We hire out cleaning machines to solar farm contractors, and our crews now wash panel rows by hand with poles.
We want a radio-controlled tracked robot that drives on the panels and washes them with a 1,200 mm roller brush.

1. Volume is 300 a year. The maker is a sheet-metal and machining shop. It will not buy moulds or casting dies for this number, and its fitters have only hand tools and a small press.
2. It must clean at least 2,000 m² an hour on level rows.
3. Rows tilt up to 15 degrees and are wet. It must climb them, and hold still with the power off.
4. Water comes from a pump on the ground at up to 10 bar, through a hose that joins by a G1/2 thread. The hose pulls up to 50 N, sideways or down. It must not get under the tracks when the robot turns round.
5. It runs on 24 V at 500 W rated, to suit our chargers. A charge must last an hour at rated power. Hirers change the battery on site within ten minutes.
6. Average pressure on the glass must stay below 10 kPa. Clamps stand up to 5 mm above the glass.
7. Brush contact must adjust from 30 mm clear to 15 mm pressed in. The brush must give way upward if it meets a raised edge.
8. It must stop before an axle passes a panel edge, forwards or backwards, and if the radio fails. Radio range is 150 m.
9. Two people load it: 50 kg at most, with a lifting point each side good for 250 N. It must fit a van shelf 1,450 wide, 1,000 deep and 400 mm high.
10. Hirers are rough with it. It stands in rain, spray and sun that heats metal to 55 °C. Drive bearings must last 1,500 hours. We must be able to change a brush in 15 minutes and a track in an hour.

# The design

**What the slope, the hose and the brush ask for**

I budget 37 kg, but adding up the pieces gives an estimate nearer 42 kg, so I use 42. On 15 degrees the weight pulls back with 42 × 9.81 × 0.26 = 107 N. The hose adds 50 N. The brush, at 5.5 N m and 70 mm radius, can add 79 N. The tracks must therefore pull about 236 N.

The hose sets the second load case: 50 N at the end of whatever holds it clear of the tracks. The third is a lift of 250 N on each side.

**Tracks that spread the weight**

Each track is 100 mm wide and its axles are 479 mm apart. The average pressure is 412 N / (2 × 100 × 479 mm²) = 4.3 kPa, or under 6 kPa if the tread grooves are left out of the area. The track is bought whole: a T10 timing belt with a soft grooved cover. Teeth carry the drive, so it does not depend on belt friction in the wet.

The front wheel drives. It has 42 teeth, so one turn moves the robot 420 mm, and 115 rpm gives 48 m/min. The wheel is acetal, turned and hobbed, which needs no mould. The rear idler is smooth HDPE on an aluminium hub. Four HDPE rollers a side carry the run between them.

An overhung drive wheel would leave out the outer plate. However, I estimate that a track tensioned cold and then heated by the sun pulls about 3.6 kN on each wheel at 55 °C. At 57 mm from the inner bearing that is 205 N m, which calls for a shaft of about 25 mm and a second bearing where the gear motor has to lie. I support the shaft at both ends instead. The 6 mm outer plate that does this also carries the rollers.

**Drive torque and holding**

Each track has a 24 V, 150 W motor with a 26:1 right-angle gearhead, rated at 10 N m. At the belt's 66.8 mm pitch radius that is 150 N a track, 300 N together, against 236 N needed. A spring-applied 0.5 N m brake on each motor holds 0.5 × 26 = 13 N m, or 389 N for the pair. Slope and hose together pull 157 N.

The bearing housing's 38 mm spigot passes through the 8 mm inner plate and into the hull wall. The gearhead centres in the housing's own bore. One turned part thus lines up plate, hull, shaft and motor, and belt pull goes into bearings on both sides of the wheel, not into the gearhead.

**A brush that gives way**

The brush hangs in a head built on a 20 x 40 mm aluminium profile, with a 6 mm plate at each end. Vertical slides could raise it, but a pair would have to move together in dirty water without jamming. Two 12 mm pins in plastic bushes do the job by letting the head pitch.

A tail behind the pins bears up against a hand screw. The screw sets the brush from 36 mm clear to 20 mm pressed in: the brush axis is 122 mm ahead of the pins, and the head swings 17.3 degrees up and 9.4 down. If the brush meets an edge it rises off the screw until the tail reaches a rubber buffer.

A 200 W motor with a 10:1 gearhead turns the brush at 300 rpm. Set in line with the brush, it would stick out about 120 mm further on the right, where it would be knocked. I put it behind the beam and use a 05B chain. The chain pulls 5.5 N m / 19.2 mm = 286 N, and 728 N at peak, against a strength of 4.4 kN. The motor slides back 6 mm to take up wear.

**Keeping the hose off the tracks**

A hose fixed to the body would wind round it at each turn. I bring the water in through a swivel on a short mast, with a stainless pipe reaching 503 mm from the axis. The tracks and their plates end within 450 mm of that axis, and the rear sensor arms within 490 mm. The hose's 50 N puts 25 N m on the mast, so the swivel has two ball bearings 22 mm apart, each taking about 1.1 kN from the hose. A 6 mm backing plate spreads the load under the 2 mm lid.

From the mast, a 10 mm jumper hose feeds six fan nozzles that spray ahead of the brush.

**A hull without moulds**

At 300 a year a moulded shell is ruled out. The hull is a tub and a deck in 3 mm 5052 aluminium, laser cut, bent, welded and powder-coated. The lid and fenders are 2 mm, the hood and chain case 1.5 mm. Corners need bend reliefs, and most threads in the sheet come from clinch nuts. Track plates are laser cut in 6061. Shafts, housings and rollers are turned, lugs milled, and beam and tail sawn from stock.

The lid closes on a foam gasket over a 16 mm upstand. Four duckbill valves drain what drips in during a battery change.

**Power, edges and leads**

The 29 Ah battery gives 29 / (500 / 24) = 1.4 hours at rated power. It feeds the controller through a 40 A fuse and a relay. The rear rocker switch drops the relay and sets the brakes. The controller is a board made for this robot. Motors, battery, receiver, sensors, seals, bearings and fittings are bought.

Four ultrasonic sensors look down at the glass from bent arms on the hull's sides, in line with the tracks' outer edges. In the hull's rear corners the rear pair would lie 135 mm inboard and lead its axle by only 52 mm, so beyond a slant of about 21 degrees a track's outer edge would cross before the sensor did. With the front pair ahead of the tracks' middles, that would happen beyond about 66 degrees. The rear arms sit 15 mm higher than the front ones, to leave the tracks' draw screws free.

The front pair leads the drive axle by 114 mm. From 0.8 m/s that needs 0.8² / (2 × 0.114) = 2.8 m/s² of braking, before any reaction time. The rear pair leads the idler axle by 95 mm. Reverse is limited to 0.25 m/s, where the same braking takes 11 mm and leaves 0.3 s for reaction. Downhill speed is limited to 0.4 m/s.

Leads to the rear run in saddles along the side walls. The sensor leads enter by glands in the front and rear walls, and the brush motor unplugs at the front wall.

**Assembly and service**

The hull is welded and coated first, then takes its fittings. Each track frame is screwed on from outside, the gear motor is lowered through the hatch, and the shaft goes in with its housing. Wheels, track and outer plate follow, then the electronics, lid and mast. The finished head is pinned on last.

For a new brush, two screws free the idle end plate with its bearing and stub. For a new track, the outer plate, the drive wheel's outer flange and the outer half of the idler come off, and the track slides out sideways.

**Check against the brief**

1. Volume and tooling: met; no made piece needs a mould or casting die. The clinch nuts' force has to be checked against the fitters' small press.
2. Output: 1.2 m × 48 m/min is about 3,450 m² an hour, so 2,000 leaves 42 % for turns and overlap. To be tested.
3. Slope: the brakes are enough. Rated torque leaves about 60 N for the tracks' own drag, which is to be tested. Grip is to be tested too: the slope alone needs a friction coefficient of 0.27, standing against the hose 0.39, and about 0.6 with full hose and brush drag. If it slips, the tread must change.
4. Water: G1/2 thread met; sealing at 10 bar to be tested. The hose is held clear at the sides and rear, but towards the front it drops onto the brush head. Turning round with the hose on is to be tested; if it gets under there, the pipe must be longer. The swivel's threaded necks and the post's weld have still to be worked out for the 50 N pull.
5. Power: 24 V met, and 500 W by the motors (2 × 150 + 200 W); with up to 19 W more for the controls, running time is 1.3 hours by calculation. The battery change is to be tested. The water pipe must come off first, with a spanner, because it would swing down as the lid opens.
6. Glass: average pressure met, under 6 kPa against 10. Peaks under the wheels are to be tested. Clamps: clearance met on a new track, with 6.7 mm under the idler flanges, the lowest parts beside the tread; a wear limit below 1.7 mm has to be set for the tread; driving over them is to be tested.
7. Brush: travel met, 36 mm clear and 20 mm pressed in. The head's weight puts only about 41 N on the bristles; if a test shows that this doesn't press them in by 15 mm, the head needs a spring. Riding up over a raised edge is to be tested.
8. Edges: the sensors lie in line with the tracks' outer edges, so at a slant too they lead the axles' ends by 114 mm forwards and 95 mm backwards. Stopping straight and at a slant, radio loss and range are to be tested. At 0.8 m/s a delay of 0.14 s uses up the whole 114 mm, so the delay of sensors and controller must be worked out first, and the speed lowered to suit.
9. Handling: about 42 kg, to be weighed. Size met at about 1,300 x 915 x 330 mm with the pipe turned sideways. Handle strength met at 250 N, about 60 MPa against a yield of 205. The brush head's 8 kg lies about 420 mm ahead of the hull's middle and the other 34 kg about 25 mm ahead, which puts the centre of gravity at (8 × 420 + 34 × 25) / 42 = 100 mm. The handles stand there: at the hull's middle they would let the robot hang nose-down by over 30 degrees, and it could slip from their hands. The centre of gravity is to be checked by weighing; loading by two people is to be tested.
10. Hard use: sealing, both change times and knocks on the rear sensor arms are to be tested. The rigid track tensioner lets heat load the bearings; I estimate 2,800 hours at 55 °C for the drive wheels' and 2,000 for the faster idlers', against 1,500, also to be tested. How hot battery and controller get in the closed hull has yet to be calculated.

I won't release the robot until stopping at edges and lifting by the handles have been tested, since one guards against a fall from the row and the other against a dropped robot.

design.py (build123d, millimetres) builds the pieces and their assembly, and ends with product, the parts list, where each made piece names the folder of its shop programs. Its other words: bodies: what moves as one, the first standing still; joins: how the copies of a body hold; joints: a tree, each at 0 in the pose drawn; stops: copies that meet at the end of a range; couples: gears, screws, belts and cables; followers: pushed along until they touch; rolls: how it runs on the floor; cables: drawn only; order: each copy with the way it comes from, and how far; show: about six seconds of the product at work; along: threaded on before the wire is fixed; slings: cloth or cord fast to two bodies; yearly: how many are made in a year; spec: the ratings, loads, sizes and flows of such a product; drives: what moves each axis. Part 1 of 4:

FILE: design.py
"""Tracked solar panel cleaning robot with a 1200 mm roller brush. x: to its right, y: forward, z: up from the glass."""

import math

from build123d import *


# ---------------------------------------------------------------- standard sizes
PITCH = {3: 0.5, 4: 0.7, 5: 0.8, 6: 1}  # metric coarse threads
CLEAR = {3: 3.4, 4: 4.5, 5: 5.5, 6: 6.6}  # their clearance holes
KEY_AF = {3: 2.5, 4: 3, 5: 4, 6: 5}  # hexagon sockets of cap screws
CAP_HEAD = {4: 7, 5: 8.5, 6: 10}
BUTTON_HEAD = {3: 5.7, 4: 7.6, 5: 9.5, 6: 10.5}
PILLAR = (8, 11)  # M5 hexagon pillars: stud, tapped depth
SUNK_HEAD = 2.24  # countersunk head, in thread diameters
NUT = {5: (8, 4.7), 6: (10, 5.2)}  # across flats, height
CLINCH = {3: (4.2, 6.3, 1.5), 5: (6.4, 8.7, 2), 6: (8.7, 11, 4)}  # self-clinching nuts: hole, body, height
G18, G14, G38, G12, G34 = (9.73, 0.907), (13.16, 1.337), (16.66, 1.337), (20.96, 1.814), (26.44, 1.814)  # pipe threads ISO 228: diameter, pitch
TAP_DRILL = {G14: 11.8, G38: 15.25, G12: 19}
B6002, B6003 = (15, 32, 9), (17, 35, 10)  # ball bearings: bore, outside, width
SNAP_RING = (36.7, 2.1, 3.2)  # of a 6002 NR: its diameter, and its two faces from the bearing's
ABUTMENT, SEAT_CHAMFER = 19, 0.3  # a shoulder for a 6002's inner ring; the edge of a short seat
CLIP_15, CLIP_17, CLIP_20 = (14.3, 1, 3.6), (16.2, 1, 3.8), (19, 1.2, 4)  # DIN 471: groove diameter, thickness, lug
CLIP_32, CLIP_35 = (33.7, 1.2, 5.4), (37, 1.5, 5.4)  # DIN 472
GROOVE_PLAY = 0.1  # a circlip's groove is this much wider than the ring
KEY_5, SHORT_KEY, KEY_6 = (5, 20, 3, 2.3), (5, 14, 3, 2.3), (6, 56, 3.5, 2.8)  # DIN 6885 A: width, length, depth in the shaft, depth in the hub
SEAL = (20, 30, 5)  # lip seal DIN 3760
LEAD, SOFT_CORNER = 0.5, 4  # lead-in chamfer; corners of pads and gaskets
EDGE_BREAK = 0.3  # round the track plates; other cut edges that a hand meets are tumbled, or brushed to this in the flat
SEAT_GRIP, THIN_GRIP = 0.02, 0.01  # a bearing's seat is this much under size: N7, K7
JOURNAL_GRIP, SLIP = 0.01, 0.02  # a shaft is this much over size in a bearing (k5), and under size where a part slides on
EYE, EYE_CENTRE = (36, 20, 20, 9), 19  # eye nut M6: ring outside and inside, collar diameter and height; the ring's centre

# ---------------------------------------------------------------- hull
HULL_W, HULL_L = 310, 630
FLOOR_Z, DECK_Z = 45, 170
HULL_T, COVER_T, SKIN_T = 3, 2, 1.5  # sheet of the hull, of lid and fenders, of hood and chain case
SIDE_X, END_Y = HULL_W / 2, HULL_L / 2
BAY_X, BAY_Y, BAY_Z = SIDE_X - HULL_T, END_Y - HULL_T, FLOOR_Z + HULL_T  # inner faces
RIM_W, RIM_REAR, RIM_FRONT, RIM_H = 240, -248, 206, 16  # rim round the hatch
RIM_Y = (RIM_FRONT + RIM_REAR) / 2
FENDER_W, FENDER_L, FENDER_SKIRT = 120, 596, 28
FLAP_L, FLAP_ANGLE, FLAP_CORNER = 28, 55, 6  # the fenders' sloped ends
FENDER_SCREW_Y, FENDER_SCREW_Z = (-225, -75, 75, 225), 153
HANDLE_X, HANDLE_Y, HANDLE_SPAN, HANDLE_D, HANDLE_H, HANDLE_R = 143, 100, 96, 10, 48, 15  # beside the centre of gravity; a gloved finger passes between bar and lid
FOOT_D, FOOT_H, FOOT_FLOOR, FOOT_CUP = 16, 5, 2, 10.2
FLOOR_PLUG = (10, 14, 0, 1.5)  # shuts the driver's way to a handle screw: hole, flange, bore, flange thickness
DRAIN, DRAIN_BILL = (10, 14, 5, 1.5), (8, 8)  # duckbill valve: hole, flange, bore, flange thickness; its bill's width and length
DRAINS = [(x, y) for x in (138, -138) for y in (298, -265)]  # one lies low on every slope
SWITCH_AT, SWITCH_CUT = (-50, 138), (22.2, 30.2)  # on the rear wall: x, z; standard rocker cut-out
METER_AT, METER_CUT = (33, 141), (58.5, 28.5)
SOCKET_AT, SOCKET_THREAD = (-28, 148), (20, 1)  # on the front wall: x, z; the fine thread that is tapped there
ANTENNA_AT, ANTENNA_THREAD = (48, 148), (6, 0.75)
ALARM_AT, ALARM_THREAD = (-95, 145), (16, 1)
BREATHER_AT, BREATHER_THREAD = (-70, 100), (12, 1)
GLAND_X, GLAND_Z, GLAND_THREAD, GLAND_H = 135, 118, (8, 1), 13  # for the sensors' leads, on the front and the rear wall
WALL_TAPS = [(SOCKET_AT, SOCKET_THREAD), (ANTENNA_AT, ANTENNA_THREAD), (ALARM_AT, ALARM_THREAD), (BREATHER_AT, BREATHER_THREAD),
             ((GLAND_X, GLAND_Z), GLAND_THREAD), ((-GLAND_X, GLAND_Z), GLAND_THREAD)]
SOCKET_D, ANTENNA_D, ALARM_D = SOCKET_THREAD[0], ANTENNA_THREAD[0], ALARM_THREAD[0]
SENSOR_THREAD, SENSOR_L = (18, 1), 39  # M18 barrel above its flange
SENSOR_D, SENSOR_FLANGE, SENSOR_NOSE = SENSOR_THREAD[0], (27, 4), (16, 2)  # hexagon and the face under it
SENSOR_RING, SENSOR_GROOVE = (20, 1.5), (24.2, 1.15)  # the O-ring that the flange can take, not needed on an open arm; its groove's outside and depth
SENSOR_HOLE, SENSOR_NUT = SENSOR_D + 0.5, (24, 4)
FRONT_SENSOR_Y, ARM_SHELF, ARM_Z, ARM_SCREW_Y, ARM_SCREW_Z = 354, 32, 51, (286, 302), 67  # arms on the hull hold the sensors square to the glass
ARM_REAR, ARM_TOP, ARM_NOSE, ARM_CORNER = 278, 77, 69, 10  # the front arms' noses pass under the head's pins
REAR_SENSOR_Y, REAR_ARM_LIFT = -334, 15  # the rear arms sit higher, to leave the draw screws free, and end inside the swing rod's reach
ARM_SCREWS = [(y, ARM_SCREW_Z) for y in ARM_SCREW_Y] + [(-y, ARM_SCREW_Z + REAR_ARM_LIFT) for y in ARM_SCREW_Y]

# ---------------------------------------------------------------- lid and mast
LID_W, LID_REAR, LID_FRONT, LID_TOP, LID_H = 260, -277, 218, 192, 20
LID_UNDER = LID_TOP - COVER_T
GASKET_W, GASKET_T = 10, 6  # squeezed 33 % by the rim
HINGE_X, HINGE_L, HINGE_LEAF, HINGE_T, KNUCKLE = 65, 50, 16, 2, 7
HINGE_HOLE, HINGE_PITCH = 8.5, 34
HINGE_Y, HINGE_Z = LID_FRONT + KNUCKLE / 2, DECK_Z + KNUCKLE / 2
KNOB_X, KNOB_Y = 76, -262
LATCH_Y, LATCH_D, LATCH_FLAT, LATCH_L, LATCH_CAM = -224, 16, 13.5, 25, 28
CAM_T, CAM_RAMP, CAM_ANGLE = 3, 2.6, 25  # its ramps draw the lid down on the gasket
MAST_Y, MAST_BASE, MAST_SCREWS = 53, (82, 54, 4), (54, 36)
BACKING, BACKING_WINDOW, BACKING_SPAN = (216, 100, 6), (48, 68), 140
FLOOR_EYE, CORD_D = (-MAST_SCREWS[0] / 2, 50), 4  # the cord that stops the lid
CORD_BIGHT = [(0, 71, 130), (-33, 71, 130), (-33, 50, 116), (81, 50, 116), (81, 50, 102), (0, 50, 102)]  # 275 between its knots
POST_D, POST_H, POST_SPIGOT, POST_BORE = 30, 34, 20, 10
PORT_Z, PORT_FLAT, PORT_DEPTH = 14, 12, 8  # side outlet of the post
THREAD_L, RELIEF = 11, 2.5  # G3/8 spigots of spindle and swivel body
COLLAR_D, COLLAR_AF, FLAT_H = 28, 24, 8  # the spindle's hexagon
SHOULDER_D, SHOULDER_Z, SPACER_L = 21, 13, 12  # under and between its bearings
NOSE_D, NOSE_L, WATER_D, NOSE_PLAY = 15, 9, 8, 0.2
O_RING, O_GROOVE, O_RING_AT = (12, 2), 2.7, 3.5
SWIVEL_D, SWIVEL_H, SWIVEL_GAP = 52, 53, 10  # a spanner fits under it
ELBOW_W, ELBOW_H, ELBOW_REACH, ELBOW_AXIS, ELBOW_RELIEF = 28, 32, 30, 18, 3.5
ROD_D, ROD_WALL, ROD_L, ROD_THREAD, ROD_END, ROD_ANGLE = 21.3, 2.8, 455, 13, 17, -10  # half-inch pipe, schedule 40
ROD_SOCKET, SOCKET_DEPTH, ROD_PLAY, RING_LEAD = 19, 18, 0.06, 0.8  # the rod's nipple stands in the elbow, which takes its moment
NIPPLE_NOSE, NIPPLE_COLLAR, NIPPLE_NECK, NIPPLE_SPIGOT = 17, (23.8, 3), 15, 5
ROD_RING, ROD_RING_AT = (16, 2), 4  # from the collar: the ring lets the pressure off while the nut still has three turns to go
UNION_NUT = (30, 14, 21.6, 3)  # G3/4: across flats, depth of its thread, bore and thickness of its shoulder
ROD_START = NIPPLE_COLLAR[1] + NIPPLE_NECK  # the weld, from the elbow's end
POST_Z = LID_TOP + MAST_BASE[2]
POST_DEPTH, ELBOW_DEPTH = POST_H - PORT_Z + 7, ELBOW_AXIS + 6  # of their water bores
SPINDLE_Z = POST_Z + POST_H
SWIVEL_Z = SPINDLE_Z + SWIVEL_GAP
ELBOW_Z = SWIVEL_Z + SWIVEL_H
BEARINGS_TOP = SHOULDER_Z + 2 * B6003[2] + SPACER_L  # above the post
NOSE_Z = BEARINGS_TOP + 2.5
SWIVEL_ROOF = NOSE_Z + NOSE_L - SWIVEL_GAP + LEAD

# ---------------------------------------------------------------- tracks
BELT_PITCH, BELT_W, BELT_TEETH = 10, 100, 132  # T10 belt
BELT_BACK, BELT_LAND, TOOTH_H, TOOTH_TIP, TOOTH_ROOT = 1, 1, 2.5, 3.5, 5.3
DRIVE_TEETH, IDLER_TEETH = 42, 30
TREAD_T, CHEVRONS, CHEVRON_SWEEP, GROOVE_DEPTH, GROOVE_FLOOR, GROOVE_MOUTH = 9, 55, 17, 6, 3, 5.5
DRIVE_R, IDLER_R = (n * BELT_PITCH / (2 * math.pi) for n in (DRIVE_TEETH, IDLER_TEETH))  # pitch radii
DRIVE_Y, DRIVE_Z, IDLER_Z = 240, DRIVE_R + BELT_BACK + TREAD_T, IDLER_R + BELT_BACK + TREAD_T
WHEELBASE = 479.24  # closes the 1320 belt
IDLER_Y = DRIVE_Y - WHEELBASE
BELT_SLOPE = 2 * math.atan((DRIVE_R - IDLER_R) / WHEELBASE)
INNER_T, OUTER_T, CROSS_ROD_D, CROSS_ROD_L, ROD_TAP = 8, 6, 12, 113, 14
INNER_X = SIDE_X + INNER_T  # the plates' faces toward the track
OUTER_X = INNER_X + CROSS_ROD_L
TRACK_X = (INNER_X + OUTER_X) / 2
SENSOR_X = TRACK_X + BELT_W / 2  # the edge sensors lie in line with the tracks' outer edges
PLATE_BOTTOM, PLATE_TOP, INNER_TOP, PLATE_REAR, PLATE_NOSE = 28, 95, 110, -270, 270
NOSE_TOP, NOSE_R, NOSE_BLEND = 101, 32, (226, 208)  # the outer plate's nose rises round its bearing
WINDOW_Y, WINDOW = (-122, -46, 45, 95), 40  # lightening the inner plate
FRAME_SCREW_Y, FRAME_SCREW_Z = (-170, -85, 0), 66  # it is screwed to the hull from outside, here and round the drive shaft
ROLLER_D, ROLLER_BARREL, ROLLER_BOSS, ROLLER_BORE, ROLLER_L = 50, 96, 22, 12.2, 112
ROLLER_Y = [97 * (k - 1.5) for k in range(4)]
ROLLER_Z = TREAD_T + BELT_BACK + BELT_LAND + TOOTH_H + ROLLER_D / 2
SIDE_HOLE, SIDE_HOLE_SPAN, SIDE_HOLE_DROP = 4.5, 38, 3  # a pair of small holes flanks each roller's screw
SPACER_Y, SPACER_Z = (-155, -5, 145), 85
WHEEL_W, FLANGE_T, FLANGE_D = 101, 4, 140
WHEEL_D = 2 * (DRIVE_R - BELT_LAND)
HOB_MODULE, TOOTH_ANGLE, TOOTH_SHIFT, TOOTH_PLAY = 3, 20, 1, 1  # T10 grooves, 6.2 wide and 3.6 deep: hobbed over size and topped
WHEEL_BORE, WHEEL_RECESS, RECESS_DEPTH = 20, 64, 13  # the recess just clears the housing's screws, so the inner circlip's groove lies near the bearing
WHEEL_PLAY = 0.1  # between hub and inner circlip, for the hub's growth in the sun
WHEEL_HOLE, WHEEL_PCD, FLANGE_EYE, FLANGE_TAP = 22, 92, 40, 14
WHEEL_X = TRACK_X - WHEEL_W / 2
WHEEL_CLIP_X = WHEEL_X + RECESS_DEPTH - WHEEL_PLAY
WHEEL_KEY_X, WHEEL_LIGHTENING = WHEEL_X + (RECESS_DEPTH + WHEEL_W) / 2, 34  # degrees from a hole to its two hidden neighbours
IDLER_FLANGE, IDLER_DISH, DISH_FLOOR, DISH_DEPTH = 102, 80, 72, 14
HUB_D, HUB_BORE, HUB_FLANGE, HUB_PCD, HUB_PLAY = 40, 28, (60, 10), 50, 0.2  # the idler's two halves are screwed to a metal hub
IDLER_D = 2 * (IDLER_R - BELT_LAND - TOOTH_H)
IDLER_W = WHEEL_W + 2 * FLANGE_T
DISH = IDLER_W / 2 - DISH_DEPTH
AXLE_END, AXLE_SLOT, TAKE_UP, DRAW_AT = 12, 12.2, 8, 4  # idler axle in its slots
AXLE_FLANGE = (24, 4)  # it bridges the outer plate's slot and takes the screw's clamp
JACK_COLLAR, JACK_BLOCK, JACK_Y, JACK_SCREWS, JACK_L = (20, 12), (12, 30, 12), -188, 19, 60
HOUSING_D, HOUSING_H, SPIGOT_D, SPIGOT_H, HOUSING_PCD = 60, 12, 38, 10.5, 50  # its spigot centres in both plate and hull
BEARING_AT, HOUSING_LAND = -5, 26  # where its bearing begins; the bore between bearing and seal
PILOT_HOLE = SPIGOT_D + 0.2
GEARHEAD, GEARHEAD_W, GEAR_L, MOTOR_D, MOTOR_L = 56, 60, 58, 54, 105  # track gear motor
BRAKE_D, BRAKE_L = 46, 25  # its spring-applied brake
MOTOR_PILOT = (B6002[1] - SEAT_GRIP - SLIP, 3)  # it centres in the bore that holds the shaft's bearing
SHAFT_START, SHAFT_KEY_X = 108, 124
SHAFT_SHOULDER, SHAFT_NECK = INNER_X + BEARING_AT + B6002[2], OUTER_X - SNAP_RING[2]

# ---------------------------------------------------------------- brush head
HEAD_X, BEAM_L = -25, 1236  # the head is centred over its chain case
BEAM_Y, BEAM_Z, BEAM_CELL = 390, 80, 20  # slot 6 profile, 20 x 40
SLOT_MOUTH, SLOT_LIP, SLOT_W, SLOT_WALL, SLOT_DEPTH, BEAM_TAP = 6.2, 1.6, 11, 3.5, 6.1, 14
BEAM_REAR, BEAM_TOP = BEAM_Y - BEAM_CELL / 2, BEAM_Z + BEAM_CELL
SLOT_Z = (BEAM_Z - BEAM_CELL / 2, BEAM_Z + BEAM_CELL / 2)
LEFT_END, RIGHT_END = HEAD_X - BEAM_L / 2, HEAD_X + BEAM_L / 2
BRUSH_D, BRUSH_L, CORE_D, CORE_WALL, CORE_BORE, BRUSH_Y = 140, 1200, 50, 5, 25, 478
BRUSH_Z = BRUSH_D / 2
TUFT_ROWS, TUFT_RINGS, TUFT_TWIST = 16, 30, 3
STUB_PLUG, STUB_COLLAR, STUB_PLAY, DRIVE_PIN, DRIVE_PIN_AT = 40, (32, 2.5), 0.1, (6, 45), 7  # the brush slides on and off its stubs
CORE_FLOAT = 2.5  # at the idle end, for the core's tolerance and its growth in the sun
DRIVE_PLUG, DRIVE_PLAY = 20, 0.2  # the drive stub's plug is short and easy, so that the core's sag puts no moment on it
TWIN_NOSE, TWIN_SPIGOT, TWIN_SPACER = 14, 23, 9  # the drive stub's housing, each way from the end plate; the ring between its two bearings
TWIN_AT = (-2, -2 - TWIN_SPACER - B6002[2])  # where they begin
CORE_GAP = (BEAM_L - BRUSH_L) / 2  # from the core's end to the end plate
IDLE_STUB_L, DRIVE_STUB_L = 26, 62  # beyond the core's end
HOOD = [(BEAM_REAR, BEAM_TOP), (400, BEAM_TOP), (413, 139), (437, 156), (468, 159), (563, 123)]  # its underside: y, z
HOOD_R, HOOD_SCREW_X = 2, [300 * k for k in range(-2, 3)]
HOOD_FALL = math.atan2(HOOD[-2][1] - HOOD[-1][1], HOOD[-1][0] - HOOD[-2][0])
BAR_BACK, BAR_H, TUBE_D, TUBE_WALL, TUBE_STOP = 18, 13, 10, 1.5, 6  # spray bar: from the hood's front edge, above it
NOZZLE_PITCH = 228
NOZZLE_X = [NOZZLE_PITCH * (k - 2.5) for k in range(6)]
ORIFICE, ORIFICE_Z, JET_ANGLE = 1.5, 4.5, 75  # the nozzles throw their fans forward, clear of the bristles
STEM_L, STEM_NUT, TIP, TIP_FLANGE = 10, (14, 3), (6.5, 8.5), (8.4, 1.5)  # a nut holds each fitting in the hood; a cap clamps the tip as it is aimed
HOLDER_X = (-532, -228, 228, 532)
END_T, END_H = 6, 60  # end plates
CHAIN_PITCH, CHAIN_LINKS, CHAIN_ROLLER, CHAIN_INSIDE = 8, 50, 5, 3  # 05B-1
SPROCKET_TEETH, SPROCKET_D, SPROCKET_HUB, SPROCKET_L, SPROCKET_T = 15, 41.7, 28, 16, 2.8
CHAIN_SPAN = (CHAIN_LINKS - SPROCKET_TEETH) * CHAIN_PITCH / 2
SPROCKET_R = CHAIN_PITCH / 2 / math.sin(math.pi / SPROCKET_TEETH)
MOTOR_SHAFT_L, SET_SCREW_AT = 31, (SPROCKET_L - SPROCKET_T) / 2
SPROCKET_TURN = 90 / SPROCKET_TEETH  # where the chain's rollers put the teeth
CHAIN_X = RIGHT_END + MOTOR_SHAFT_L - SPROCKET_T / 2
STUB_KEY_AT, MOTOR_KEY_AT = DRIVE_STUB_L - SPROCKET_L / 2 - 1, MOTOR_SHAFT_L - SPROCKET_L / 2 - 1
BRUSH_MOTOR_Y = BRUSH_Y - CHAIN_SPAN
BRUSH_GEAR, BRUSH_MOTOR, MOTOR_BOSS, MOTOR_PCD = (62, 58), (76, 105), 26, 52  # diameter or width, length
MOTOR_EASE, MOTOR_TAKE_UP = 1.5, 6  # the motor slides forward to close the chain, and back for 3 % of wear
JUNCTION, JUNCTION_FOOT = (96, 48, 14), 3  # terminal box on the brush motor, and the rim that its cover sits on
CASE_H, CASE_GAP, CASE_POST, CASE_POST_Y = END_H, 0.5, 40, (374, 444)
CASE_X, CASE_REAR = RIGHT_END + END_T + CASE_POST, BRUSH_MOTOR_Y - MOTOR_TAKE_UP - CASE_H / 2  # its cover's inner face; its back
CASE_DEPTH = CASE_POST - CASE_GAP
WEAR_STRIP = (16, 120, 1)  # under the chain's lower run
PIVOT_Y, LUG_X, LUG_T, LUG_R, LUG_BASE_T, LUG_BASE_H, LUG_GAP = 356, 125, 12, 12, 8, 40, 1.3
HULL_LUG_BASE, HULL_LUG_SCREWS, HEAD_LUG_BASE, HEAD_LUG_SCREWS = 50, (34, 24), 66, (52, BEAM_CELL)
HEAD_LUG_X = LUG_X - LUG_T - LUG_GAP
PIN_D, PIN_L, PIN_HOLE, PIN_BORE, BUSH_D = 12, 35, 5.5, 12.1, 14  # ISO 2341 clevis pin
STOP_T, STOP_W, STOP_TOP, STOP_REACH, STOP_SCREWS = 4, 64, 86, 32, 44  # depth bracket
STOP_SCREW_Z = (FLOOR_Z + STOP_TOP) / 2
DEPTH_Y, DEPTH_STUD, BUFFER, WELD_NUT = 338, 30, (15, 8), (10, 5, 8)  # weld nut DIN 929 M6: across flats, height, pilot
TAIL_W, TAIL_LEG, TAIL_T, TAIL_Z, TAIL_SCREW_X = 80, 50, 6, 64, (-30, -10, 10, 30)  # angle bar
HEAD_CABLE, LEAD_D, CLIP_REACH, CLIP_WALL = 8, 4, 15, 1.2
CABLE_CLIPS = (165, 330)  # behind the beam

# ---------------------------------------------------------------- electrical bay
BATTERY, BATTERY_Y = (186, 150, 110), -115
TRAY_W, TRAY_H, CLAMP_X = 224, 30, 100
CLAMP_BAR, BATTERY_PAD = (228, 30), (170, 26, 4)
BATTERY_Z = BAY_Z + COVER_T
BOARD, BOARD_Y, BOARD_HOLE, STANDOFF_H, STANDOFF_D = (160, 120, 1.6), 130, 3.2, 25, 4.2
BOARD_SCREWS = [(x, y) for x in (-75, -26, 26, 75) for y in (55, -55)]
BOARD_Z = FLOOR_Z + STANDOFF_H
BRIDGE_Y, HEAT_BAR, HEAT_WALL = -33, (152, 25, 20), 2  # the row of power switches on the board, and the box section that leads their heat to the floor
HEAT_PAD = (*HEAT_BAR[:2], BOARD_Z - BAY_Z - HEAT_BAR[2])
POWER_PLUGS = {"left motor": (-52, -51), "brush motor": (0, -51), "right motor": (52, -51), "supply": (60, 14)}  # on the board
SIGNAL_PLUGS = {name: (17 * (k - 3.5), 45) for k, name in enumerate(("rear left", "front left", "alarm", "receiver", "relay", "meter", "front right", "rear right"))}
SIGNAL_PLUGS |= {"left brake": (-20, 11), "right brake": (20, 11)}
SMALL_PLUGS = ("receiver", "left brake", "right brake")  # JST PH, so that these leads fit no XH socket with 24 V and ground on it
SOCKET_H = {"supply": 16, "motor": 10, "signal": 7, "small": 6}  # XT60, XT30, JST XH and JST PH above the board
FUSE_AT, RELAY_AT, UNIT_SCREWS, RECEIVER_AT = (-40, 22), (50, 22), 24, (40, 105)  # the receiver is on the front wall
FUSE, RELAY, STUD_SPAN, STUD_H, RECEIVER = (50, 24, 22), (44, 32, 36), 30, 5, (46, 28, 15)
COIL_FUSE_AT, COIL_FUSE = (4, -12), (34, 14, 22)
SADDLE_Y, SADDLE_Z, SADDLE_EYE = (-180, -60, 110), 132, 9.5  # harness saddles on the side walls
PLUG_Y, PLUG_Z, PLUG, PLUG_POLE = BATTERY_Y + BATTERY[1] / 2 - 10, BATTERY_Z + BATTERY[2] - 22, (21, 26, 10.5), 5.5  # XT90

UP = (Align.CENTER, Align.CENTER, Align.MIN)
DOWN = (Align.CENTER, Align.CENTER, Align.MAX)
X, Y, Z = Vector(1, 0, 0), Vector(0, 1, 0), Vector(0, 0, 1)
SIDES = (1, -1)  # right, left


# ================================================================ sketches and places that many pieces use
def facing(at, z, x=None):
    """A place at a point, with its z axis along z."""
    return Location(Plane(origin=at, z_dir=z, x_dir=x or (Y if abs(Vector(z).X) > 0.9 else X)))


def grid(wide, long):
    return [(a * wide / 2, b * long / 2) for a in (1, -1) for b in (1, -1)]


def bolt_circle(pcd, count=4, start=45):
    angles = [math.radians(start + 360 * k / count) for k in range(count)]
    return [(pcd / 2 * math.cos(a), pcd / 2 * math.sin(a)) for a in angles]


def outline(*corners):
    """A sketch through corners (x, y) or (x, y, radius)."""
    with BuildSketch() as sketch:
        Polygon(*[c[:2] for c in corners], align=None)
        for x, y, *radius in corners:
            if any(radius):
                fillet(sketch.vertices().sort_by_distance((x, y, 0))[0], radius[0])
    return sketch.sketch


def section(*corners):
    """Half the section of a turned piece, through corners (diameter, z) or (diameter, z, chamfer)."""
    at, points = [Vector(c[0] / 2, 0, c[1]) for c in corners], []
    for k, corner in enumerate(corners):
        near = (at[k - 1], at[(k + 1) % len(at)])
        points += [at[k] + (q - at[k]).normalized() * corner[2] for q in near] if corner[2:] else [at[k]]
    return Face(Wire.make_polygon(points))


def strip(points, t, r=None):
    """The section of bent sheet: one face runs through the points, the metal lies to their left."""
    r, at = r or t, [Vector(*p) for p in points]
    lefts = [Z.cross(b - a).normalized() for a, b in zip(at, at[1:])]
    near, far = [], []
    for k, p in enumerate(at):
        a, b = lefts[max(k - 1, 0)], lefts[min(k, len(lefts) - 1)]
        q, turn = p + (a + b) * (t / (1 + a.dot(b))), round(a.cross(b).Z, 6)
        near.append((p.X, p.Y, turn and r + t * (turn > 0)))
        far.append((q.X, q.Y, turn and r + t * (turn < 0)))
    return outline(*near, *far[::-1])


def inset(corners, by):
    """The corners of a counter-clockwise outline, moved inward."""
    at = [Vector(*c) for c in corners]
    lefts = [Z.cross(b - a).normalized() for a, b in zip(at, at[1:] + at[:1])]
    return [tuple(p + (a + b) * (by / (1 + a.dot(b))))[:2] for p, a, b in zip(at, lefts[-1:] + lefts, lefts)]


def pan(corners, t, depth):
    """A sheet on z = 0 with a flange bent up along each edge, relieved at the corners."""
    floor = [Vector(*c) for c in inset(corners, 2 * t)]
    inner = [Vector(*c) for c in inset(corners, t)]
    with BuildPart() as sheet:
        with BuildSketch():
            Polygon(*floor, align=None)
            with Locations(*floor):
                Circle(t, mode=Mode.SUBTRACT)
        extrude(amount=t)
        for a, b, c, d in zip(floor, floor[1:] + floor[:1], inner, inner[1:] + inner[:1]):
            way = (b - a).normalized()
            across = Plane(a + way * t, x_dir=way.cross(Z), z_dir=-way)
            with BuildSketch(across) as bend:
                with Locations((0, 2 * t)):
                    Circle(2 * t)
                    Circle(t, mode=Mode.SUBTRACT)
                Rectangle(2 * t, 2 * t, align=Align.MIN, mode=Mode.INTERSECT)
            extrude(bend.sketch, (b - a).length - 2 * t, dir=way)
            with Locations(Location(Plane((c + d) / 2 + Z * 2 * t, x_dir=way, z_dir=Z))):
                Box((d - c).length - 0.4, t, depth - 2 * t, align=(Align.CENTER, Align.MAX, Align.MIN))
    return sheet.part


def blind_depth(d, depth):
    """How deep the tap drill goes under a metric thread."""
    return depth + 3 * PITCH[d]


def drilled(d, depth):
    """A blind hole from z = 0 down, with the drill's point."""
    with BuildPart() as hole:
        revolve(section((0, 0), (d, 0), (d, -depth), (0, -depth - 0.3 * d)))
    return hole.part


def tapped(d, depth):
    """A blind metric thread from z = 0 down."""
    with BuildPart() as hole:
        add(drilled(d - PITCH[d], blind_depth(d, depth)))
        Cylinder(d / 2, depth, align=DOWN)
    return hole.part


def pipe_port(thread, depth):
    """A blind pipe thread from z = 0 down."""
    with BuildPart() as hole:
        add(drilled(TAP_DRILL[thread], depth + 2 * thread[1]))
        Cylinder(thread[0] / 2, depth, align=DOWN)
    return hole.part


def key_seat(key, shaft, z):
    """The floor of a keyway, on the +x side of a shaft along z."""
    return facing((shaft / 2 - key[2], 0, z), X, Z)


def keyway(key, shaft, z):
    with BuildPart() as seat:
        with BuildSketch(Plane(key_seat(key, shaft, z))):
            SlotOverall(key[1], key[0])
        extrude(amount=key[0])
    return seat.part


def clip_groove(clip, shaft, z, way=1):
    """Corners of a circlip's groove that begins at z and runs that way, in rising z."""
    low, high = sorted((z, z + way * (clip[1] + GROOVE_PLAY)))
    return [(shaft, low), (clip[0], low), (clip[0], high), (shaft, high)]


def root(thread):
    """Diameter of the relief behind a male pipe thread."""
    return round(thread[0] - 1.5 * thread[1], 1)


# ================================================================ hull
def make_tub():
    top = DECK_Z - HULL_T
    with BuildPart() as tub:
        extrude(Plane.XZ * strip([(-SIDE_X, top), (-SIDE_X, FLOOR_Z), (SIDE_X, FLOOR_Z), (SIDE_X, top)], HULL_T), BAY_Y, both=True)
        with BuildSketch(Plane.YZ):  # the side walls follow the deck's bends
            with Locations((0, top)):
                RectangleRounded(2 * BAY_Y, 2 * top, HULL_T, align=(Align.CENTER, Align.MAX))
            with Locations((DRIVE_Y, DRIVE_Z)):
                Circle(PILOT_HOLE / 2, mode=Mode.SUBTRACT)
                with Locations(*bolt_circle(HOUSING_PCD)):
                    Circle(CLEAR[5] / 2, mode=Mode.SUBTRACT)
            with Locations(*[(y, FRAME_SCREW_Z) for y in FRAME_SCREW_Y]):
                Circle(CLINCH[6][0] / 2, mode=Mode.SUBTRACT)
            with Locations(*[(y, FENDER_SCREW_Z) for y in FENDER_SCREW_Y], *ARM_SCREWS):
                Circle(CLINCH[5][0] / 2, mode=Mode.SUBTRACT)
        extrude(amount=HULL_W, both=True, mode=Mode.INTERSECT)
        with BuildSketch(Plane.XY.offset(FLOOR_Z)):  # holes in the floor
            with Locations(*DRAINS):
                Circle(DRAIN[0] / 2)
            with Locations(*handle_screws()):
                Circle(FLOOR_PLUG[0] / 2)
            with Locations((CLAMP_X, BATTERY_Y), (-CLAMP_X, BATTERY_Y), FLOOR_EYE):
                Circle(CLEAR[6] / 2)
            with Locations((0, BOARD_Y)), Locations(*BOARD_SCREWS):
                Circle(STANDOFF_D / 2)
            with Locations(FUSE_AT, RELAY_AT), GridLocations(UNIT_SCREWS, 0, 2, 1):
                Circle(CLEAR[4] / 2)
        extrude(amount=HULL_T, mode=Mode.SUBTRACT)
    return tub.part


def make_deck():
    with BuildPart() as deck:
        extrude(Plane.YZ * strip([(END_Y, FLOOR_Z), (END_Y, DECK_Z), (-END_Y, DECK_Z), (-END_Y, FLOOR_Z)], HULL_T), SIDE_X, both=True)
        corners = [(-SIDE_X, FLOOR_Z, 2 * HULL_T), (SIDE_X, FLOOR_Z, 2 * HULL_T), (SIDE_X, DECK_Z + 1), (-SIDE_X, DECK_Z + 1)]
        extrude(Plane.XZ * outline(*corners), HULL_L, both=True, mode=Mode.INTERSECT)  # the end walls follow the tub's bends
        with BuildSketch(Plane.XY.offset(DECK_Z)):
            with Locations((0, RIM_Y)):  # hatch
                RectangleRounded(RIM_W - 2 * COVER_T, RIM_FRONT - RIM_REAR - 2 * COVER_T, 2 * COVER_T)
            with Locations(*handle_screws()):
                Circle(CLEAR[5] / 2)
            with Locations((KNOB_X, KNOB_Y), (-KNOB_X, KNOB_Y)):
                Circle(CLINCH[5][0] / 2)
            with Locations(*[(x, HINGE_Y + HINGE_HOLE) for x in hinge_screws()]):
                Circle(CLINCH[3][0] / 2)
        extrude(amount=-HULL_T, mode=Mode.SUBTRACT)
        with BuildSketch(Plane.XZ.offset(END_Y)):  # rear wall
            with Locations(SWITCH_AT):
                Rectangle(*SWITCH_CUT)
            with Locations(METER_AT):
                Rectangle(*METER_CUT)
            with Locations((GLAND_X, GLAND_Z), (-GLAND_X, GLAND_Z)):
                Circle(GLAND_THREAD[0] / 2)
        extrude(amount=-HULL_T, mode=Mode.SUBTRACT)
        with BuildSketch(Plane.XZ.offset(-END_Y)):  # front wall
            for at, (d, _) in WALL_TAPS:
                with Locations(at):
                    Circle(d / 2)
            with Locations((LUG_X, BEAM_Z), (-LUG_X, BEAM_Z)), Locations(*grid(*HULL_LUG_SCREWS)):
                Circle(CLINCH[5][0] / 2)
            with Locations((0, STOP_SCREW_Z)), GridLocations(STOP_SCREWS, 0, 2, 1):
                Circle(CLINCH[5][0] / 2)
        extrude(amount=HULL_T, mode=Mode.SUBTRACT)
    return deck.part


def handle_screws():
    return [(x, HANDLE_Y + y) for x, y in grid(2 * HANDLE_X, HANDLE_SPAN)]


def hinge_screws():
    return [x + dx for x in (HINGE_X, -HINGE_X) for dx in (HINGE_PITCH / 2, -HINGE_PITCH / 2)]


def make_hatch_rim():
    """Half of the upstand that keeps water out of the hatch; the halves are butt-welded, and dressed flush under the gasket."""
    x, y = RIM_W / 2, (RIM_FRONT - RIM_REAR) / 2
    with BuildPart() as rim:
        extrude(strip([(0, -y), (x, -y), (x, y), (0, y)], COVER_T), RIM_H, dir=Z)
    return rim.part


def make_fender():
    """Origin: the middle of its top edge at the hull's side."""
    run, drop = (FLAP_L * f(math.radians(FLAP_ANGLE)) for f in (math.cos, math.sin))
    y, bend = FENDER_L / 2, 2 * COVER_T
    with BuildPart() as fender:
        extrude(Plane.YZ.offset(bend) * strip([(y + run, -drop), (y, 0), (-y, 0), (-y - run, -drop)], COVER_T), FENDER_W - bend, dir=X)
        fillet(fender.faces().sort_by(Axis.X)[-1].edges().filter_by(GeomType.LINE).sort_by(SortBy.LENGTH)[:2], FLAP_CORNER)
        extrude(Plane.XZ * strip([(2 * bend, 0), (0, 0), (0, -FENDER_SKIRT)], COVER_T), y - 3 * COVER_T, both=True)
        with Locations(*[(bend, s * (y - 2.5 * COVER_T), 0) for s in SIDES]):  # bend reliefs
            Cylinder(COVER_T / 2, COVER_T, align=DOWN, mode=Mode.SUBTRACT)
        with Locations(*[facing((COVER_T, at, FENDER_SCREW_Z - DECK_Z), X) for at in FENDER_SCREW_Y]):
            Hole(CLEAR[5] / 2, COVER_T)
    return fender.part


def make_handle():
    x, top = HANDLE_SPAN / 2, HANDLE_H - FOOT_FLOOR
    with BuildPart() as handle:
        with BuildLine(Plane.XZ):
            FilletPolyline((-x, 0), (-x, top), (x, top), (x, 0), radius=HANDLE_R)
        with BuildSketch():
            with Locations((-x, 0)):
                Circle(HANDLE_D / 2)
        sweep()
        with Locations(facing((x, 0, 0), -Z), facing((-x, 0, 0), -Z)):
            add(tapped(5, HANDLE_D), mode=Mode.SUBTRACT)
    return handle.part


def make_handle_foot():
    with BuildPart() as foot:
        revolve(section((CLEAR[5], 0), (FOOT_D, 0), (FOOT_D, FOOT_H, 1.5), (FOOT_CUP, FOOT_H), (FOOT_CUP, FOOT_FLOOR), (CLEAR[5], FOOT_FLOOR)))
    return foot.part


def sensor_arm(sensor_y):
    """Screwed to the hull's side, it holds a sensor in line with the track's outer edge. Drawn at the front right."""
    near, far, bend = sensor_y - ARM_SHELF / 2, sensor_y + ARM_SHELF / 2, ARM_Z + 2 * HULL_T
    with BuildPart() as arm:
        extrude(Plane.XZ.offset(-far) * strip([(SIDE_X, ARM_NOSE), (SIDE_X, ARM_Z), (SENSOR_X + ARM_SHELF / 2, ARM_Z)], HULL_T), ARM_SHELF, dir=-Y)
        fillet(arm.edges().filter_by(Axis.Z).group_by(Axis.X)[-1], ARM_CORNER)
        with BuildSketch(Plane.YZ.offset(SIDE_X)):
            add(outline((ARM_REAR, bend, 4), (near, bend), (near, ARM_NOSE), (END_Y, ARM_TOP), (ARM_REAR, ARM_TOP, 4)))
            with Locations(*[(y, ARM_SCREW_Z) for y in ARM_SCREW_Y]):
                Circle(CLEAR[5] / 2, mode=Mode.SUBTRACT)
        extrude(amount=HULL_T)
        with Locations((SENSOR_X, sensor_y, ARM_Z + HULL_T)):
            Hole(SENSOR_HOLE / 2, HULL_T)
    return arm.part


def make_right_sensor_arm():
    return sensor_arm(FRONT_SENSOR_Y)


def make_left_sensor_arm():
    return mirror(make_right_sensor_arm(), Plane.YZ)


def make_left_rear_arm():
    """Its place turns it round to the rear."""
    return sensor_arm(-REAR_SENSOR_Y)


def make_right_rear_arm():
    return mirror(make_left_rear_arm(), Plane.YZ)


def make_battery_tray():
    y = BATTERY[1] / 2 + COVER_T + 2.5
    with BuildPart() as tray:
        extrude(Plane.YZ * strip([(-y, TRAY_H), (-y, 0), (y, 0), (y, TRAY_H)], COVER_T), TRAY_W / 2, both=True)
        with Locations((0, 0, COVER_T)), GridLocations(2 * CLAMP_X, 0, 2, 1):
            Hole(CLEAR[6] / 2, COVER_T)
    return tray.part


def make_battery_bar():
    with BuildPart() as bar:
        with BuildSketch():
            RectangleRounded(*CLAMP_BAR, 6)
            with GridLocations(2 * CLAMP_X, 0, 2, 1):
                Circle(CLEAR[6] / 2, mode=Mode.SUBTRACT)
        extrude(amount=HULL_T)
    return bar.part


def make_battery_pad():
    with BuildPart() as pad:
        with BuildSketch():
            RectangleRounded(*BATTERY_PAD[:2], SOFT_CORNER)
        extrude(amount=BATTERY_PAD[2])
    return pad.part


def make_heat_bar():
    """Bonded to the floor with heat-conducting epoxy."""
    long, wide, high = HEAT_BAR
    with BuildPart() as bar:
        with BuildSketch(Plane.YZ):
            Rectangle(wide, high)
            Rectangle(wide - 2 * HEAT_WALL, high - 2 * HEAT_WALL, mode=Mode.SUBTRACT)
        extrude(amount=long / 2, both=True)
    return bar.part


def make_controller():
    """The bare board. It gets a conformal coat, with its sockets masked."""
    with BuildPart() as board:
        with BuildSketch():
            Rectangle(*BOARD[:2])
            with Locations(*BOARD_SCREWS):
                Circle(BOARD_HOLE / 2, mode=Mode.SUBTRACT)
        extrude(amount=BOARD[2])
    return board.part


# ================================================================ lid and mast
def make_lid():
    """Origin: on its top face, over the hull's middle."""
    x = LID_W / 2
    with BuildPart() as lid:
        add(pan([(-x, LID_REAR), (x, LID_REAR), (x, LID_FRONT), (-x, LID_FRONT)], COVER_T, LID_H), rotation=(0, 180, 0))
        with BuildSketch():
            with Locations((0, LATCH_Y)):  # double-D hole of the latch
                Circle(LATCH_D / 2 + 0.1)
                Rectangle(LATCH_FLAT + 0.2, 2 * LATCH_D, mode=Mode.INTERSECT)
            with Locations((KNOB_X, KNOB_Y), (-KNOB_X, KNOB_Y)):
                Circle(CLEAR[5] / 2)
            with Locations((0, MAST_Y)), Locations(*grid(*MAST_SCREWS)):
                Circle(CLEAR[6] / 2)
        extrude(amount=-COVER_T, mode=Mode.SUBTRACT)
        with Locations(*[facing((at, LID_FRONT, HINGE_Z + HINGE_HOLE - LID_TOP), Y) for at in hinge_screws()]):
            Hole(CLINCH[3][0] / 2, COVER_T)
    return lid.part


def gasket_edges():
    """Outside and inside of the lid's gasket: width, length, corner radius."""
    return [(RIM_W - COVER_T + s * GASKET_W, RIM_FRONT - RIM_REAR - COVER_T + s * GASKET_W, r) for s, r in ((1, 8), (-1, 3))]


def make_lid_gasket():
    outside, inside = gasket_edges()
    with BuildPart() as gasket:
        with BuildSketch():
            RectangleRounded(*outside)
            RectangleRounded(*inside, mode=Mode.SUBTRACT)
        extrude(amount=GASKET_T)
    return gasket.part


def make_mast_base():
    with BuildPart() as base:
        with BuildSketch():
            RectangleRounded(*MAST_BASE[:2], 3)
            Circle(POST_SPIGOT / 2 + 0.1, mode=Mode.SUBTRACT)
            with Locations(*grid(*MAST_SCREWS)):
                Circle(CLEAR[6] / 2, mode=Mode.SUBTRACT)
        extrude(amount=MAST_BASE[2])
    return base.part


def make_backing_plate():
    """Bonded under the lid, it seals the mast's holes and leads the rod's moment to the lid's flanges."""
    with BuildPart() as plate:
        with BuildSketch():
            RectangleRounded(*BACKING[:2], 8)
            with GridLocations(BACKING_SPAN, 0, 2, 1):
                RectangleRounded(*BACKING_WINDOW, 8, mode=Mode.SUBTRACT)
            with Locations(*grid(*MAST_SCREWS)):
                Circle(6 / 2, mode=Mode.SUBTRACT)  # M6
        extrude(amount=BACKING[2])
    return plate.part


def make_mast_post():
    """Water comes down its bore and leaves by the port in its flat, toward +x."""
    low = 1 - MAST_BASE[2]
    with BuildPart() as post:
        revolve(section((0, low), (POST_SPIGOT, low, LEAD), (POST_SPIGOT, 0), (POST_D, 0), (POST_D, POST_H, 1), (0, POST_H)))
        with Locations((0, 0, POST_H)):  # G3/8
            add(pipe_port(G38, THREAD_L + 1), mode=Mode.SUBTRACT)
            add(drilled(POST_BORE, POST_DEPTH), mode=Mode.SUBTRACT)
        with Locations(facing((PORT_FLAT, 0, PORT_Z), X)):  # G1/4
            Box(POST_D, 2 * PORT_FLAT, POST_D, align=UP, mode=Mode.SUBTRACT)
            add(pipe_port(G14, PORT_DEPTH), mode=Mode.SUBTRACT)
    return post.part


def make_spindle():
    """Origin: under its hexagon, which seats on the post."""
    bore, nose, tip = B6003[0] + JOURNAL_GRIP, NOSE_D - NOSE_PLAY, NOSE_Z + NOSE_L
    ring = NOSE_Z + O_RING_AT
    with BuildPart() as spindle:
        revolve(section(
            (WATER_D, -THREAD_L), (G38[0], -THREAD_L, 1), (G38[0], -RELIEF), (root(G38), -RELIEF), (root(G38), 0),
            (COLLAR_D, 0), (COLLAR_D, FLAT_H), (SHOULDER_D, FLAT_H), (SHOULDER_D, SHOULDER_Z), (bore, SHOULDER_Z), *clip_groove(CLIP_17, bore, BEARINGS_TOP),
            (bore, NOSE_Z, LEAD), (nose, NOSE_Z), (nose, ring), (O_RING[0], ring), (O_RING[0], ring + O_GROOVE), (nose, ring + O_GROOVE),
            (nose, tip, LEAD), (WATER_D, tip)))
        with BuildSketch():
            Circle(COLLAR_D)
            RegularPolygon(COLLAR_AF / 2, 6, major_radius=False, mode=Mode.SUBTRACT)
        extrude(amount=FLAT_H, mode=Mode.SUBTRACT)
    return spindle.part


def make_swivel_spacer():
    """Sets the two bearings apart against the rod's moment."""
    bore = B6003[0] + 0.2
    with BuildPart() as spacer:
        revolve(section((bore, 0), (SHOULDER_D, 0), (SHOULDER_D, SPACER_L), (bore, SPACER_L)))
    return spacer.part


def make_swivel_body():
    """Its 35 H7 bore slides over the bearings, which are tight on the spindle: the rod's weight turns with their outer rings. Shoulder and circlip hold them."""
    seat, top, bore = SHOULDER_Z - SWIVEL_GAP, SWIVEL_H + THREAD_L, B6003[1]
    shoulder, room = BEARINGS_TOP - SWIVEL_GAP, NOSE_Z - SWIVEL_GAP + LEAD
    with BuildPart() as body:
        revolve(section(
            (bore, 0, LEAD), (SWIVEL_D - 8, 0), (SWIVEL_D, 6), (SWIVEL_D, SWIVEL_H - 6), (SWIVEL_D - 16, SWIVEL_H),
            (root(G38), SWIVEL_H), (root(G38), SWIVEL_H + RELIEF), (G38[0], SWIVEL_H + RELIEF), (G38[0], top, 1),  # G3/8
            (WATER_D, top), (WATER_D, SWIVEL_ROOF), (NOSE_D, SWIVEL_ROOF), (NOSE_D, room, 1), (B6003[1] - 4, room), (B6003[1] - 4, shoulder),  # bores
            (bore, shoulder), *clip_groove(CLIP_35, bore, seat, -1)[::-1]))
    return body.part


def make_swivel_elbow():
    """Its G3/4 spigot points to +x and takes the rod's union nut."""
    face = ELBOW_W / 2
    with BuildPart() as elbow:
        with BuildSketch():
            Circle(ELBOW_W / 2)
            Rectangle(face, ELBOW_W, align=(Align.MIN, Align.CENTER))
        extrude(amount=ELBOW_H)
        with Locations(facing((0, 0, ELBOW_AXIS), X)):
            add(turned_unit((root(G34), face), (root(G34), face + ELBOW_RELIEF), (G34[0], face + ELBOW_RELIEF), (G34[0], ELBOW_REACH, 1)))
        with Locations(facing((0, 0, 0), -Z)):  # G3/8
            add(pipe_port(G38, THREAD_L + 1), mode=Mode.SUBTRACT)
            add(drilled(POST_BORE, ELBOW_DEPTH), mode=Mode.SUBTRACT)
        with Locations(facing((ELBOW_REACH, 0, ELBOW_AXIS), X)):  # the nipple's socket, H8
            CounterSinkHole(ROD_SOCKET / 2, ROD_SOCKET / 2 + RING_LEAD, SOCKET_DEPTH, 60)
            add(drilled(POST_BORE, ELBOW_REACH), mode=Mode.SUBTRACT)
    return elbow.part


def make_rod_nipple():
    """Welded to the rod. The union nut clamps its collar, which begins on z = 0, against the elbow."""
    nose, (collar, thick), spigot, tip = ROD_SOCKET - ROD_PLAY, NIPPLE_COLLAR, ROD_D - 2 * ROD_WALL - 0.3, ROD_START + NIPPLE_SPIGOT
    groove = -ROD_RING_AT - O_GROOVE
    with BuildPart() as nipple:
        revolve(section((POST_BORE, -NIPPLE_NOSE), (nose, -NIPPLE_NOSE, LEAD), (nose, groove), (ROD_RING[0], groove), (ROD_RING[0], -ROD_RING_AT), (nose, -ROD_RING_AT),
                        (nose, 0), (collar, 0), (collar, thick), (ROD_D, thick), (ROD_D, ROD_START), (spigot, ROD_START), (spigot, tip, LEAD), (POST_BORE, tip)))
    return nipple.part


def make_swing_rod():
    """Pipe from its weld at z = 0 to a G1/2 thread for the hose. The weld is dressed flush, so that the union nut slides over it."""
    bore = ROD_D - 2 * ROD_WALL
    with BuildPart() as rod:
        revolve(section((bore, 0), (ROD_D, 0), (ROD_D, ROD_L - ROD_END), (G12[0], ROD_L - ROD_END), (G12[0], ROD_L, 1), (bore, ROD_L)))
    return rod.part

# ================================================================ tracks; the plates and the track lie in x forward, y up
def on_belt(s, h):
    """The point s along the belt from under the drive wheel, and h outside its pitch line."""
    s %= BELT_PITCH * BELT_TEETH
    front, rear = DRIVE_R * (math.pi + BELT_SLOPE), IDLER_R * (math.pi - BELT_SLOPE)
    if s < front + WHEELBASE:
        y, z, r, turn, run = DRIVE_Y, DRIVE_Z, DRIVE_R + h, min(s, front) / DRIVE_R, max(s - front, 0)
    else:
        s -= front + WHEELBASE
        y, z, r, turn, run = IDLER_Y, IDLER_Z, IDLER_R + h, math.pi + BELT_SLOPE + min(s, rear) / IDLER_R, max(s - rear, 0)
    return y + r * math.sin(turn) + run * math.cos(turn), z - r * math.cos(turn) + run * math.sin(turn)


def belt_loop(h):
    """All that lies inside the line h outside the belt's pitch line."""
    r1, r2 = DRIVE_R + h, IDLER_R + h
    tops = [(y - r * math.sin(BELT_SLOPE), z + r * math.cos(BELT_SLOPE)) for y, z, r in ((DRIVE_Y, DRIVE_Z, r1), (IDLER_Y, IDLER_Z, r2))]
    with BuildSketch() as loop:
        with BuildLine():
            ThreePointArc((DRIVE_Y, DRIVE_Z - r1), (DRIVE_Y + r1, DRIVE_Z), tops[0])
            Line(*tops)
            ThreePointArc(tops[1], (IDLER_Y - r2, IDLER_Z), (IDLER_Y, IDLER_Z - r2))
            Line((IDLER_Y, IDLER_Z - r2), (DRIVE_Y, DRIVE_Z - r1))
        make_face()
    return loop.sketch


def axle_slot():
    with BuildSketch() as slot:
        with Locations((IDLER_Y, IDLER_Z)):
            SlotCenterToCenter(2 * TAKE_UP, AXLE_SLOT)
    return slot.sketch


def rod_holes():
    return [(y, ROLLER_Z) for y in ROLLER_Y] + [(y, SPACER_Z) for y in SPACER_Y]


def inner_plate(back):
    """back: the z of its face toward the hull, where the spacers' screws are sunk."""
    front = DRIVE_Y + HOUSING_D / 2 + 4
    with BuildPart() as plate:
        with BuildSketch():
            add(outline((PLATE_REAR, PLATE_BOTTOM, 10), (front, PLATE_BOTTOM, 40), (front, INNER_TOP, 30), (PLATE_REAR, PLATE_TOP, 10)))
            add(axle_slot(), mode=Mode.SUBTRACT)
            with Locations(*[(y, DRIVE_Z - 6) for y in WINDOW_Y]):
                RectangleRounded(WINDOW, WINDOW, 8, mode=Mode.SUBTRACT)
            with Locations(*rod_holes(), *[(y, FRAME_SCREW_Z) for y in FRAME_SCREW_Y]):
                Circle(CLEAR[6] / 2, mode=Mode.SUBTRACT)
            with Locations((DRIVE_Y, DRIVE_Z)):
                Circle(PILOT_HOLE / 2, mode=Mode.SUBTRACT)
                with Locations(*bolt_circle(HOUSING_PCD)):
                    Circle(CLEAR[5] / 2, mode=Mode.SUBTRACT)
        extrude(amount=INNER_T)
        with Locations(facing((PLATE_REAR, IDLER_Z, INNER_T - DRAW_AT), -X)):  # for the draw screw
            Cylinder(CLEAR[4] / 2, IDLER_Y - PLATE_REAR, align=DOWN, mode=Mode.SUBTRACT)
        with Locations(*[facing((y, SPACER_Z, back), Z if back else -Z) for y in SPACER_Y]):
            CounterSinkHole(CLEAR[6] / 2, 6 * SUNK_HEAD / 2, INNER_T, 90)
    return plate.part


def make_inner_plate():
    return inner_plate(0)


def make_left_inner_plate():
    return inner_plate(INNER_T)


def side_holes():
    return [(y + s * SIDE_HOLE_SPAN / 2, ROLLER_Z - SIDE_HOLE_DROP) for y in ROLLER_Y for s in SIDES]


def make_outer_plate():
    with BuildPart() as plate:
        with BuildSketch():
            add(outline((PLATE_REAR, PLATE_BOTTOM, 20), (PLATE_NOSE, PLATE_BOTTOM, NOSE_R), (PLATE_NOSE, NOSE_TOP, NOSE_R),
                        (NOSE_BLEND[0], NOSE_TOP, NOSE_R), (NOSE_BLEND[1], PLATE_TOP, NOSE_R), (PLATE_REAR, PLATE_TOP, 20)))
            add(axle_slot(), mode=Mode.SUBTRACT)
            with Locations(*rod_holes()):
                Circle(CLEAR[6] / 2, mode=Mode.SUBTRACT)
            with Locations(*side_holes()):
                Circle(SIDE_HOLE / 2, mode=Mode.SUBTRACT)
            with Locations((JACK_Y, IDLER_Z)), GridLocations(0, JACK_SCREWS, 1, 2):
                Circle(4 / 2, mode=Mode.SUBTRACT)  # M4
        extrude(amount=OUTER_T)
        with Locations(facing((DRIVE_Y, DRIVE_Z, 0), -Z), facing((DRIVE_Y, DRIVE_Z, OUTER_T), Z)):
            CounterSinkHole(B6002[1] / 2, B6002[1] / 2 + SEAT_CHAMFER, OUTER_T, 90)  # H7: the plate slides off its bearing for a change of track
    return plate.part


def make_cross_rod():
    """Roller axle, plate spacer and battery post."""
    with BuildPart() as rod:
        revolve(section((0, 0), (CROSS_ROD_D, 0, LEAD), (CROSS_ROD_D, CROSS_ROD_L, LEAD), (0, CROSS_ROD_L)))
        with Locations(facing((0, 0, 0), -Z), facing((0, 0, CROSS_ROD_L), Z)):
            add(tapped(6, ROD_TAP), mode=Mode.SUBTRACT)
    return rod.part


def make_roller():
    end, edge = ROLLER_L / 2, ROLLER_BARREL / 2
    with BuildPart() as roller:
        revolve(section((ROLLER_BORE, -end), (ROLLER_BOSS, -end, LEAD), (ROLLER_BOSS, -edge), (ROLLER_D, -edge, 2),
                        (ROLLER_D, edge, 2), (ROLLER_BOSS, edge), (ROLLER_BOSS, end, LEAD), (ROLLER_BORE, end)))
    return roller.part


def tooth_gap():
    """One hobbed groove of the drive wheel, centred on +x."""
    angle, rolling = math.radians(TOOTH_ANGLE), HOB_MODULE * DRIVE_TEETH / 2
    gap = HOB_MODULE * (math.pi / 2 - 2 * TOOTH_SHIFT * math.tan(angle)) + TOOTH_PLAY
    floor, flank = rolling - (1.25 - TOOTH_SHIFT) * HOB_MODULE, []
    for r in (floor, (floor + DRIVE_R) / 2, DRIVE_R):
        local = math.acos(rolling * math.cos(angle) / r)
        half = gap / (2 * rolling) - (math.tan(angle) - angle) + (math.tan(local) - local)
        flank.append((r * math.cos(half), r * math.sin(half)))
    with BuildSketch() as groove:
        with BuildLine():
            sides = [ThreePointArc(*[(x, s * y) for x, y in flank]) for s in SIDES]
            for end in (0, 1):
                Line(sides[0] @ end, sides[1] @ end)
        make_face()
    return groove.sketch


def wheel_holes():
    return bolt_circle(WHEEL_PCD, 3, 60)


def wheel_bores():
    return [at for turn in (-WHEEL_LIGHTENING, 0, WHEEL_LIGHTENING) for at in bolt_circle(WHEEL_PCD, 3, 60 + turn)]


def wheel_screws():
    return bolt_circle(WHEEL_PCD, 3, 0)


def wheel_blank(d):
    """z = 0 is its face toward the hull."""
    with BuildPart() as blank:
        revolve(section((WHEEL_RECESS, 0), (d, 0), (d, WHEEL_W), (WHEEL_BORE, WHEEL_W, LEAD), (WHEEL_BORE, RECESS_DEPTH, LEAD), (WHEEL_RECESS, RECESS_DEPTH)))
    return blank.part


def make_drive_wheel():
    with BuildPart() as wheel:
        add(wheel_blank(WHEEL_D))
        with BuildSketch():
            with PolarLocations(0, DRIVE_TEETH):
                add(tooth_gap())
            with Locations(*wheel_bores()):
                Circle(WHEEL_HOLE / 2)
            Rectangle(WHEEL_BORE / 2 + KEY_6[3], KEY_6[0], align=(Align.MIN, Align.CENTER))
        extrude(amount=WHEEL_W, mode=Mode.SUBTRACT)
        with Locations(*[facing((x, y, z), way) for x, y in wheel_screws() for z, way in ((0, -Z), (WHEEL_W, Z))]):
            add(tapped(4, FLANGE_TAP), mode=Mode.SUBTRACT)
    return wheel.part


def wheel_flange(eye):
    with BuildPart() as flange:
        Cylinder(FLANGE_D / 2, FLANGE_T, align=UP)
        Hole(eye / 2)
        with Locations(*wheel_holes()):
            Hole(WHEEL_HOLE / 2)
        with Locations(*[(x, y, FLANGE_T) for x, y in wheel_screws()]):
            CounterSinkHole(CLEAR[4] / 2, 4 * SUNK_HEAD / 2, counter_sink_angle=90)
    return flange.part


def make_outer_flange():
    return wheel_flange(FLANGE_EYE)


def make_inner_flange():
    return wheel_flange(WHEEL_RECESS)


def make_drive_shaft():
    """z is the distance from the robot's middle."""
    d, journal, end = B6002[0], B6002[0] + JOURNAL_GRIP, OUTER_X + OUTER_T
    with BuildPart() as shaft:
        revolve(section(
            (0, SHAFT_START), (d - SLIP, SHAFT_START, 1), (d - SLIP, BAY_X), (journal, SIDE_X),
            *clip_groove(CLIP_15, journal, INNER_X + BEARING_AT, -1), (journal, SHAFT_SHOULDER), (WHEEL_BORE - SLIP, SHAFT_SHOULDER, LEAD),
            *clip_groove(CLIP_20, WHEEL_BORE - SLIP, WHEEL_CLIP_X, -1), *clip_groove(CLIP_20, WHEEL_BORE - SLIP, WHEEL_X + WHEEL_W),
            (WHEEL_BORE - SLIP, SHAFT_NECK, SEAT_CHAMFER), (journal, SHAFT_NECK), (journal, end, LEAD), (0, end)))
        add(keyway(KEY_5, d, SHAFT_KEY_X), mode=Mode.SUBTRACT)
        add(keyway(KEY_6, WHEEL_BORE, WHEEL_KEY_X), mode=Mode.SUBTRACT)
    return shaft.part


def make_bearing_housing():
    """A 6002 bearing goes in from the spigot, and a lip seal from the wet side; z = 0 seats on the plate."""
    seat, shoulder, floor = B6002[1] - SEAT_GRIP, BEARING_AT + B6002[2], HOUSING_H - SEAL[2]
    with BuildPart() as housing:
        revolve(section((seat, -SPIGOT_H, LEAD), (SPIGOT_D, -SPIGOT_H, LEAD), (SPIGOT_D, 0), (HOUSING_D, 0, LEAD), (HOUSING_D, HOUSING_H, LEAD),
                        (SEAL[1], HOUSING_H, LEAD), (SEAL[1], floor), (HOUSING_LAND, floor), (HOUSING_LAND, shoulder), (seat, shoulder),
                        *clip_groove(CLIP_32, seat, BEARING_AT, -1)[::-1]))
        with Locations(*bolt_circle(HOUSING_PCD)):
            Hole(CLEAR[5] / 2)
    return housing.part


def idler_screws():
    """Of one half; the other half, turned over, takes the hub's threads between them."""
    return bolt_circle(HUB_PCD, 3, 30)
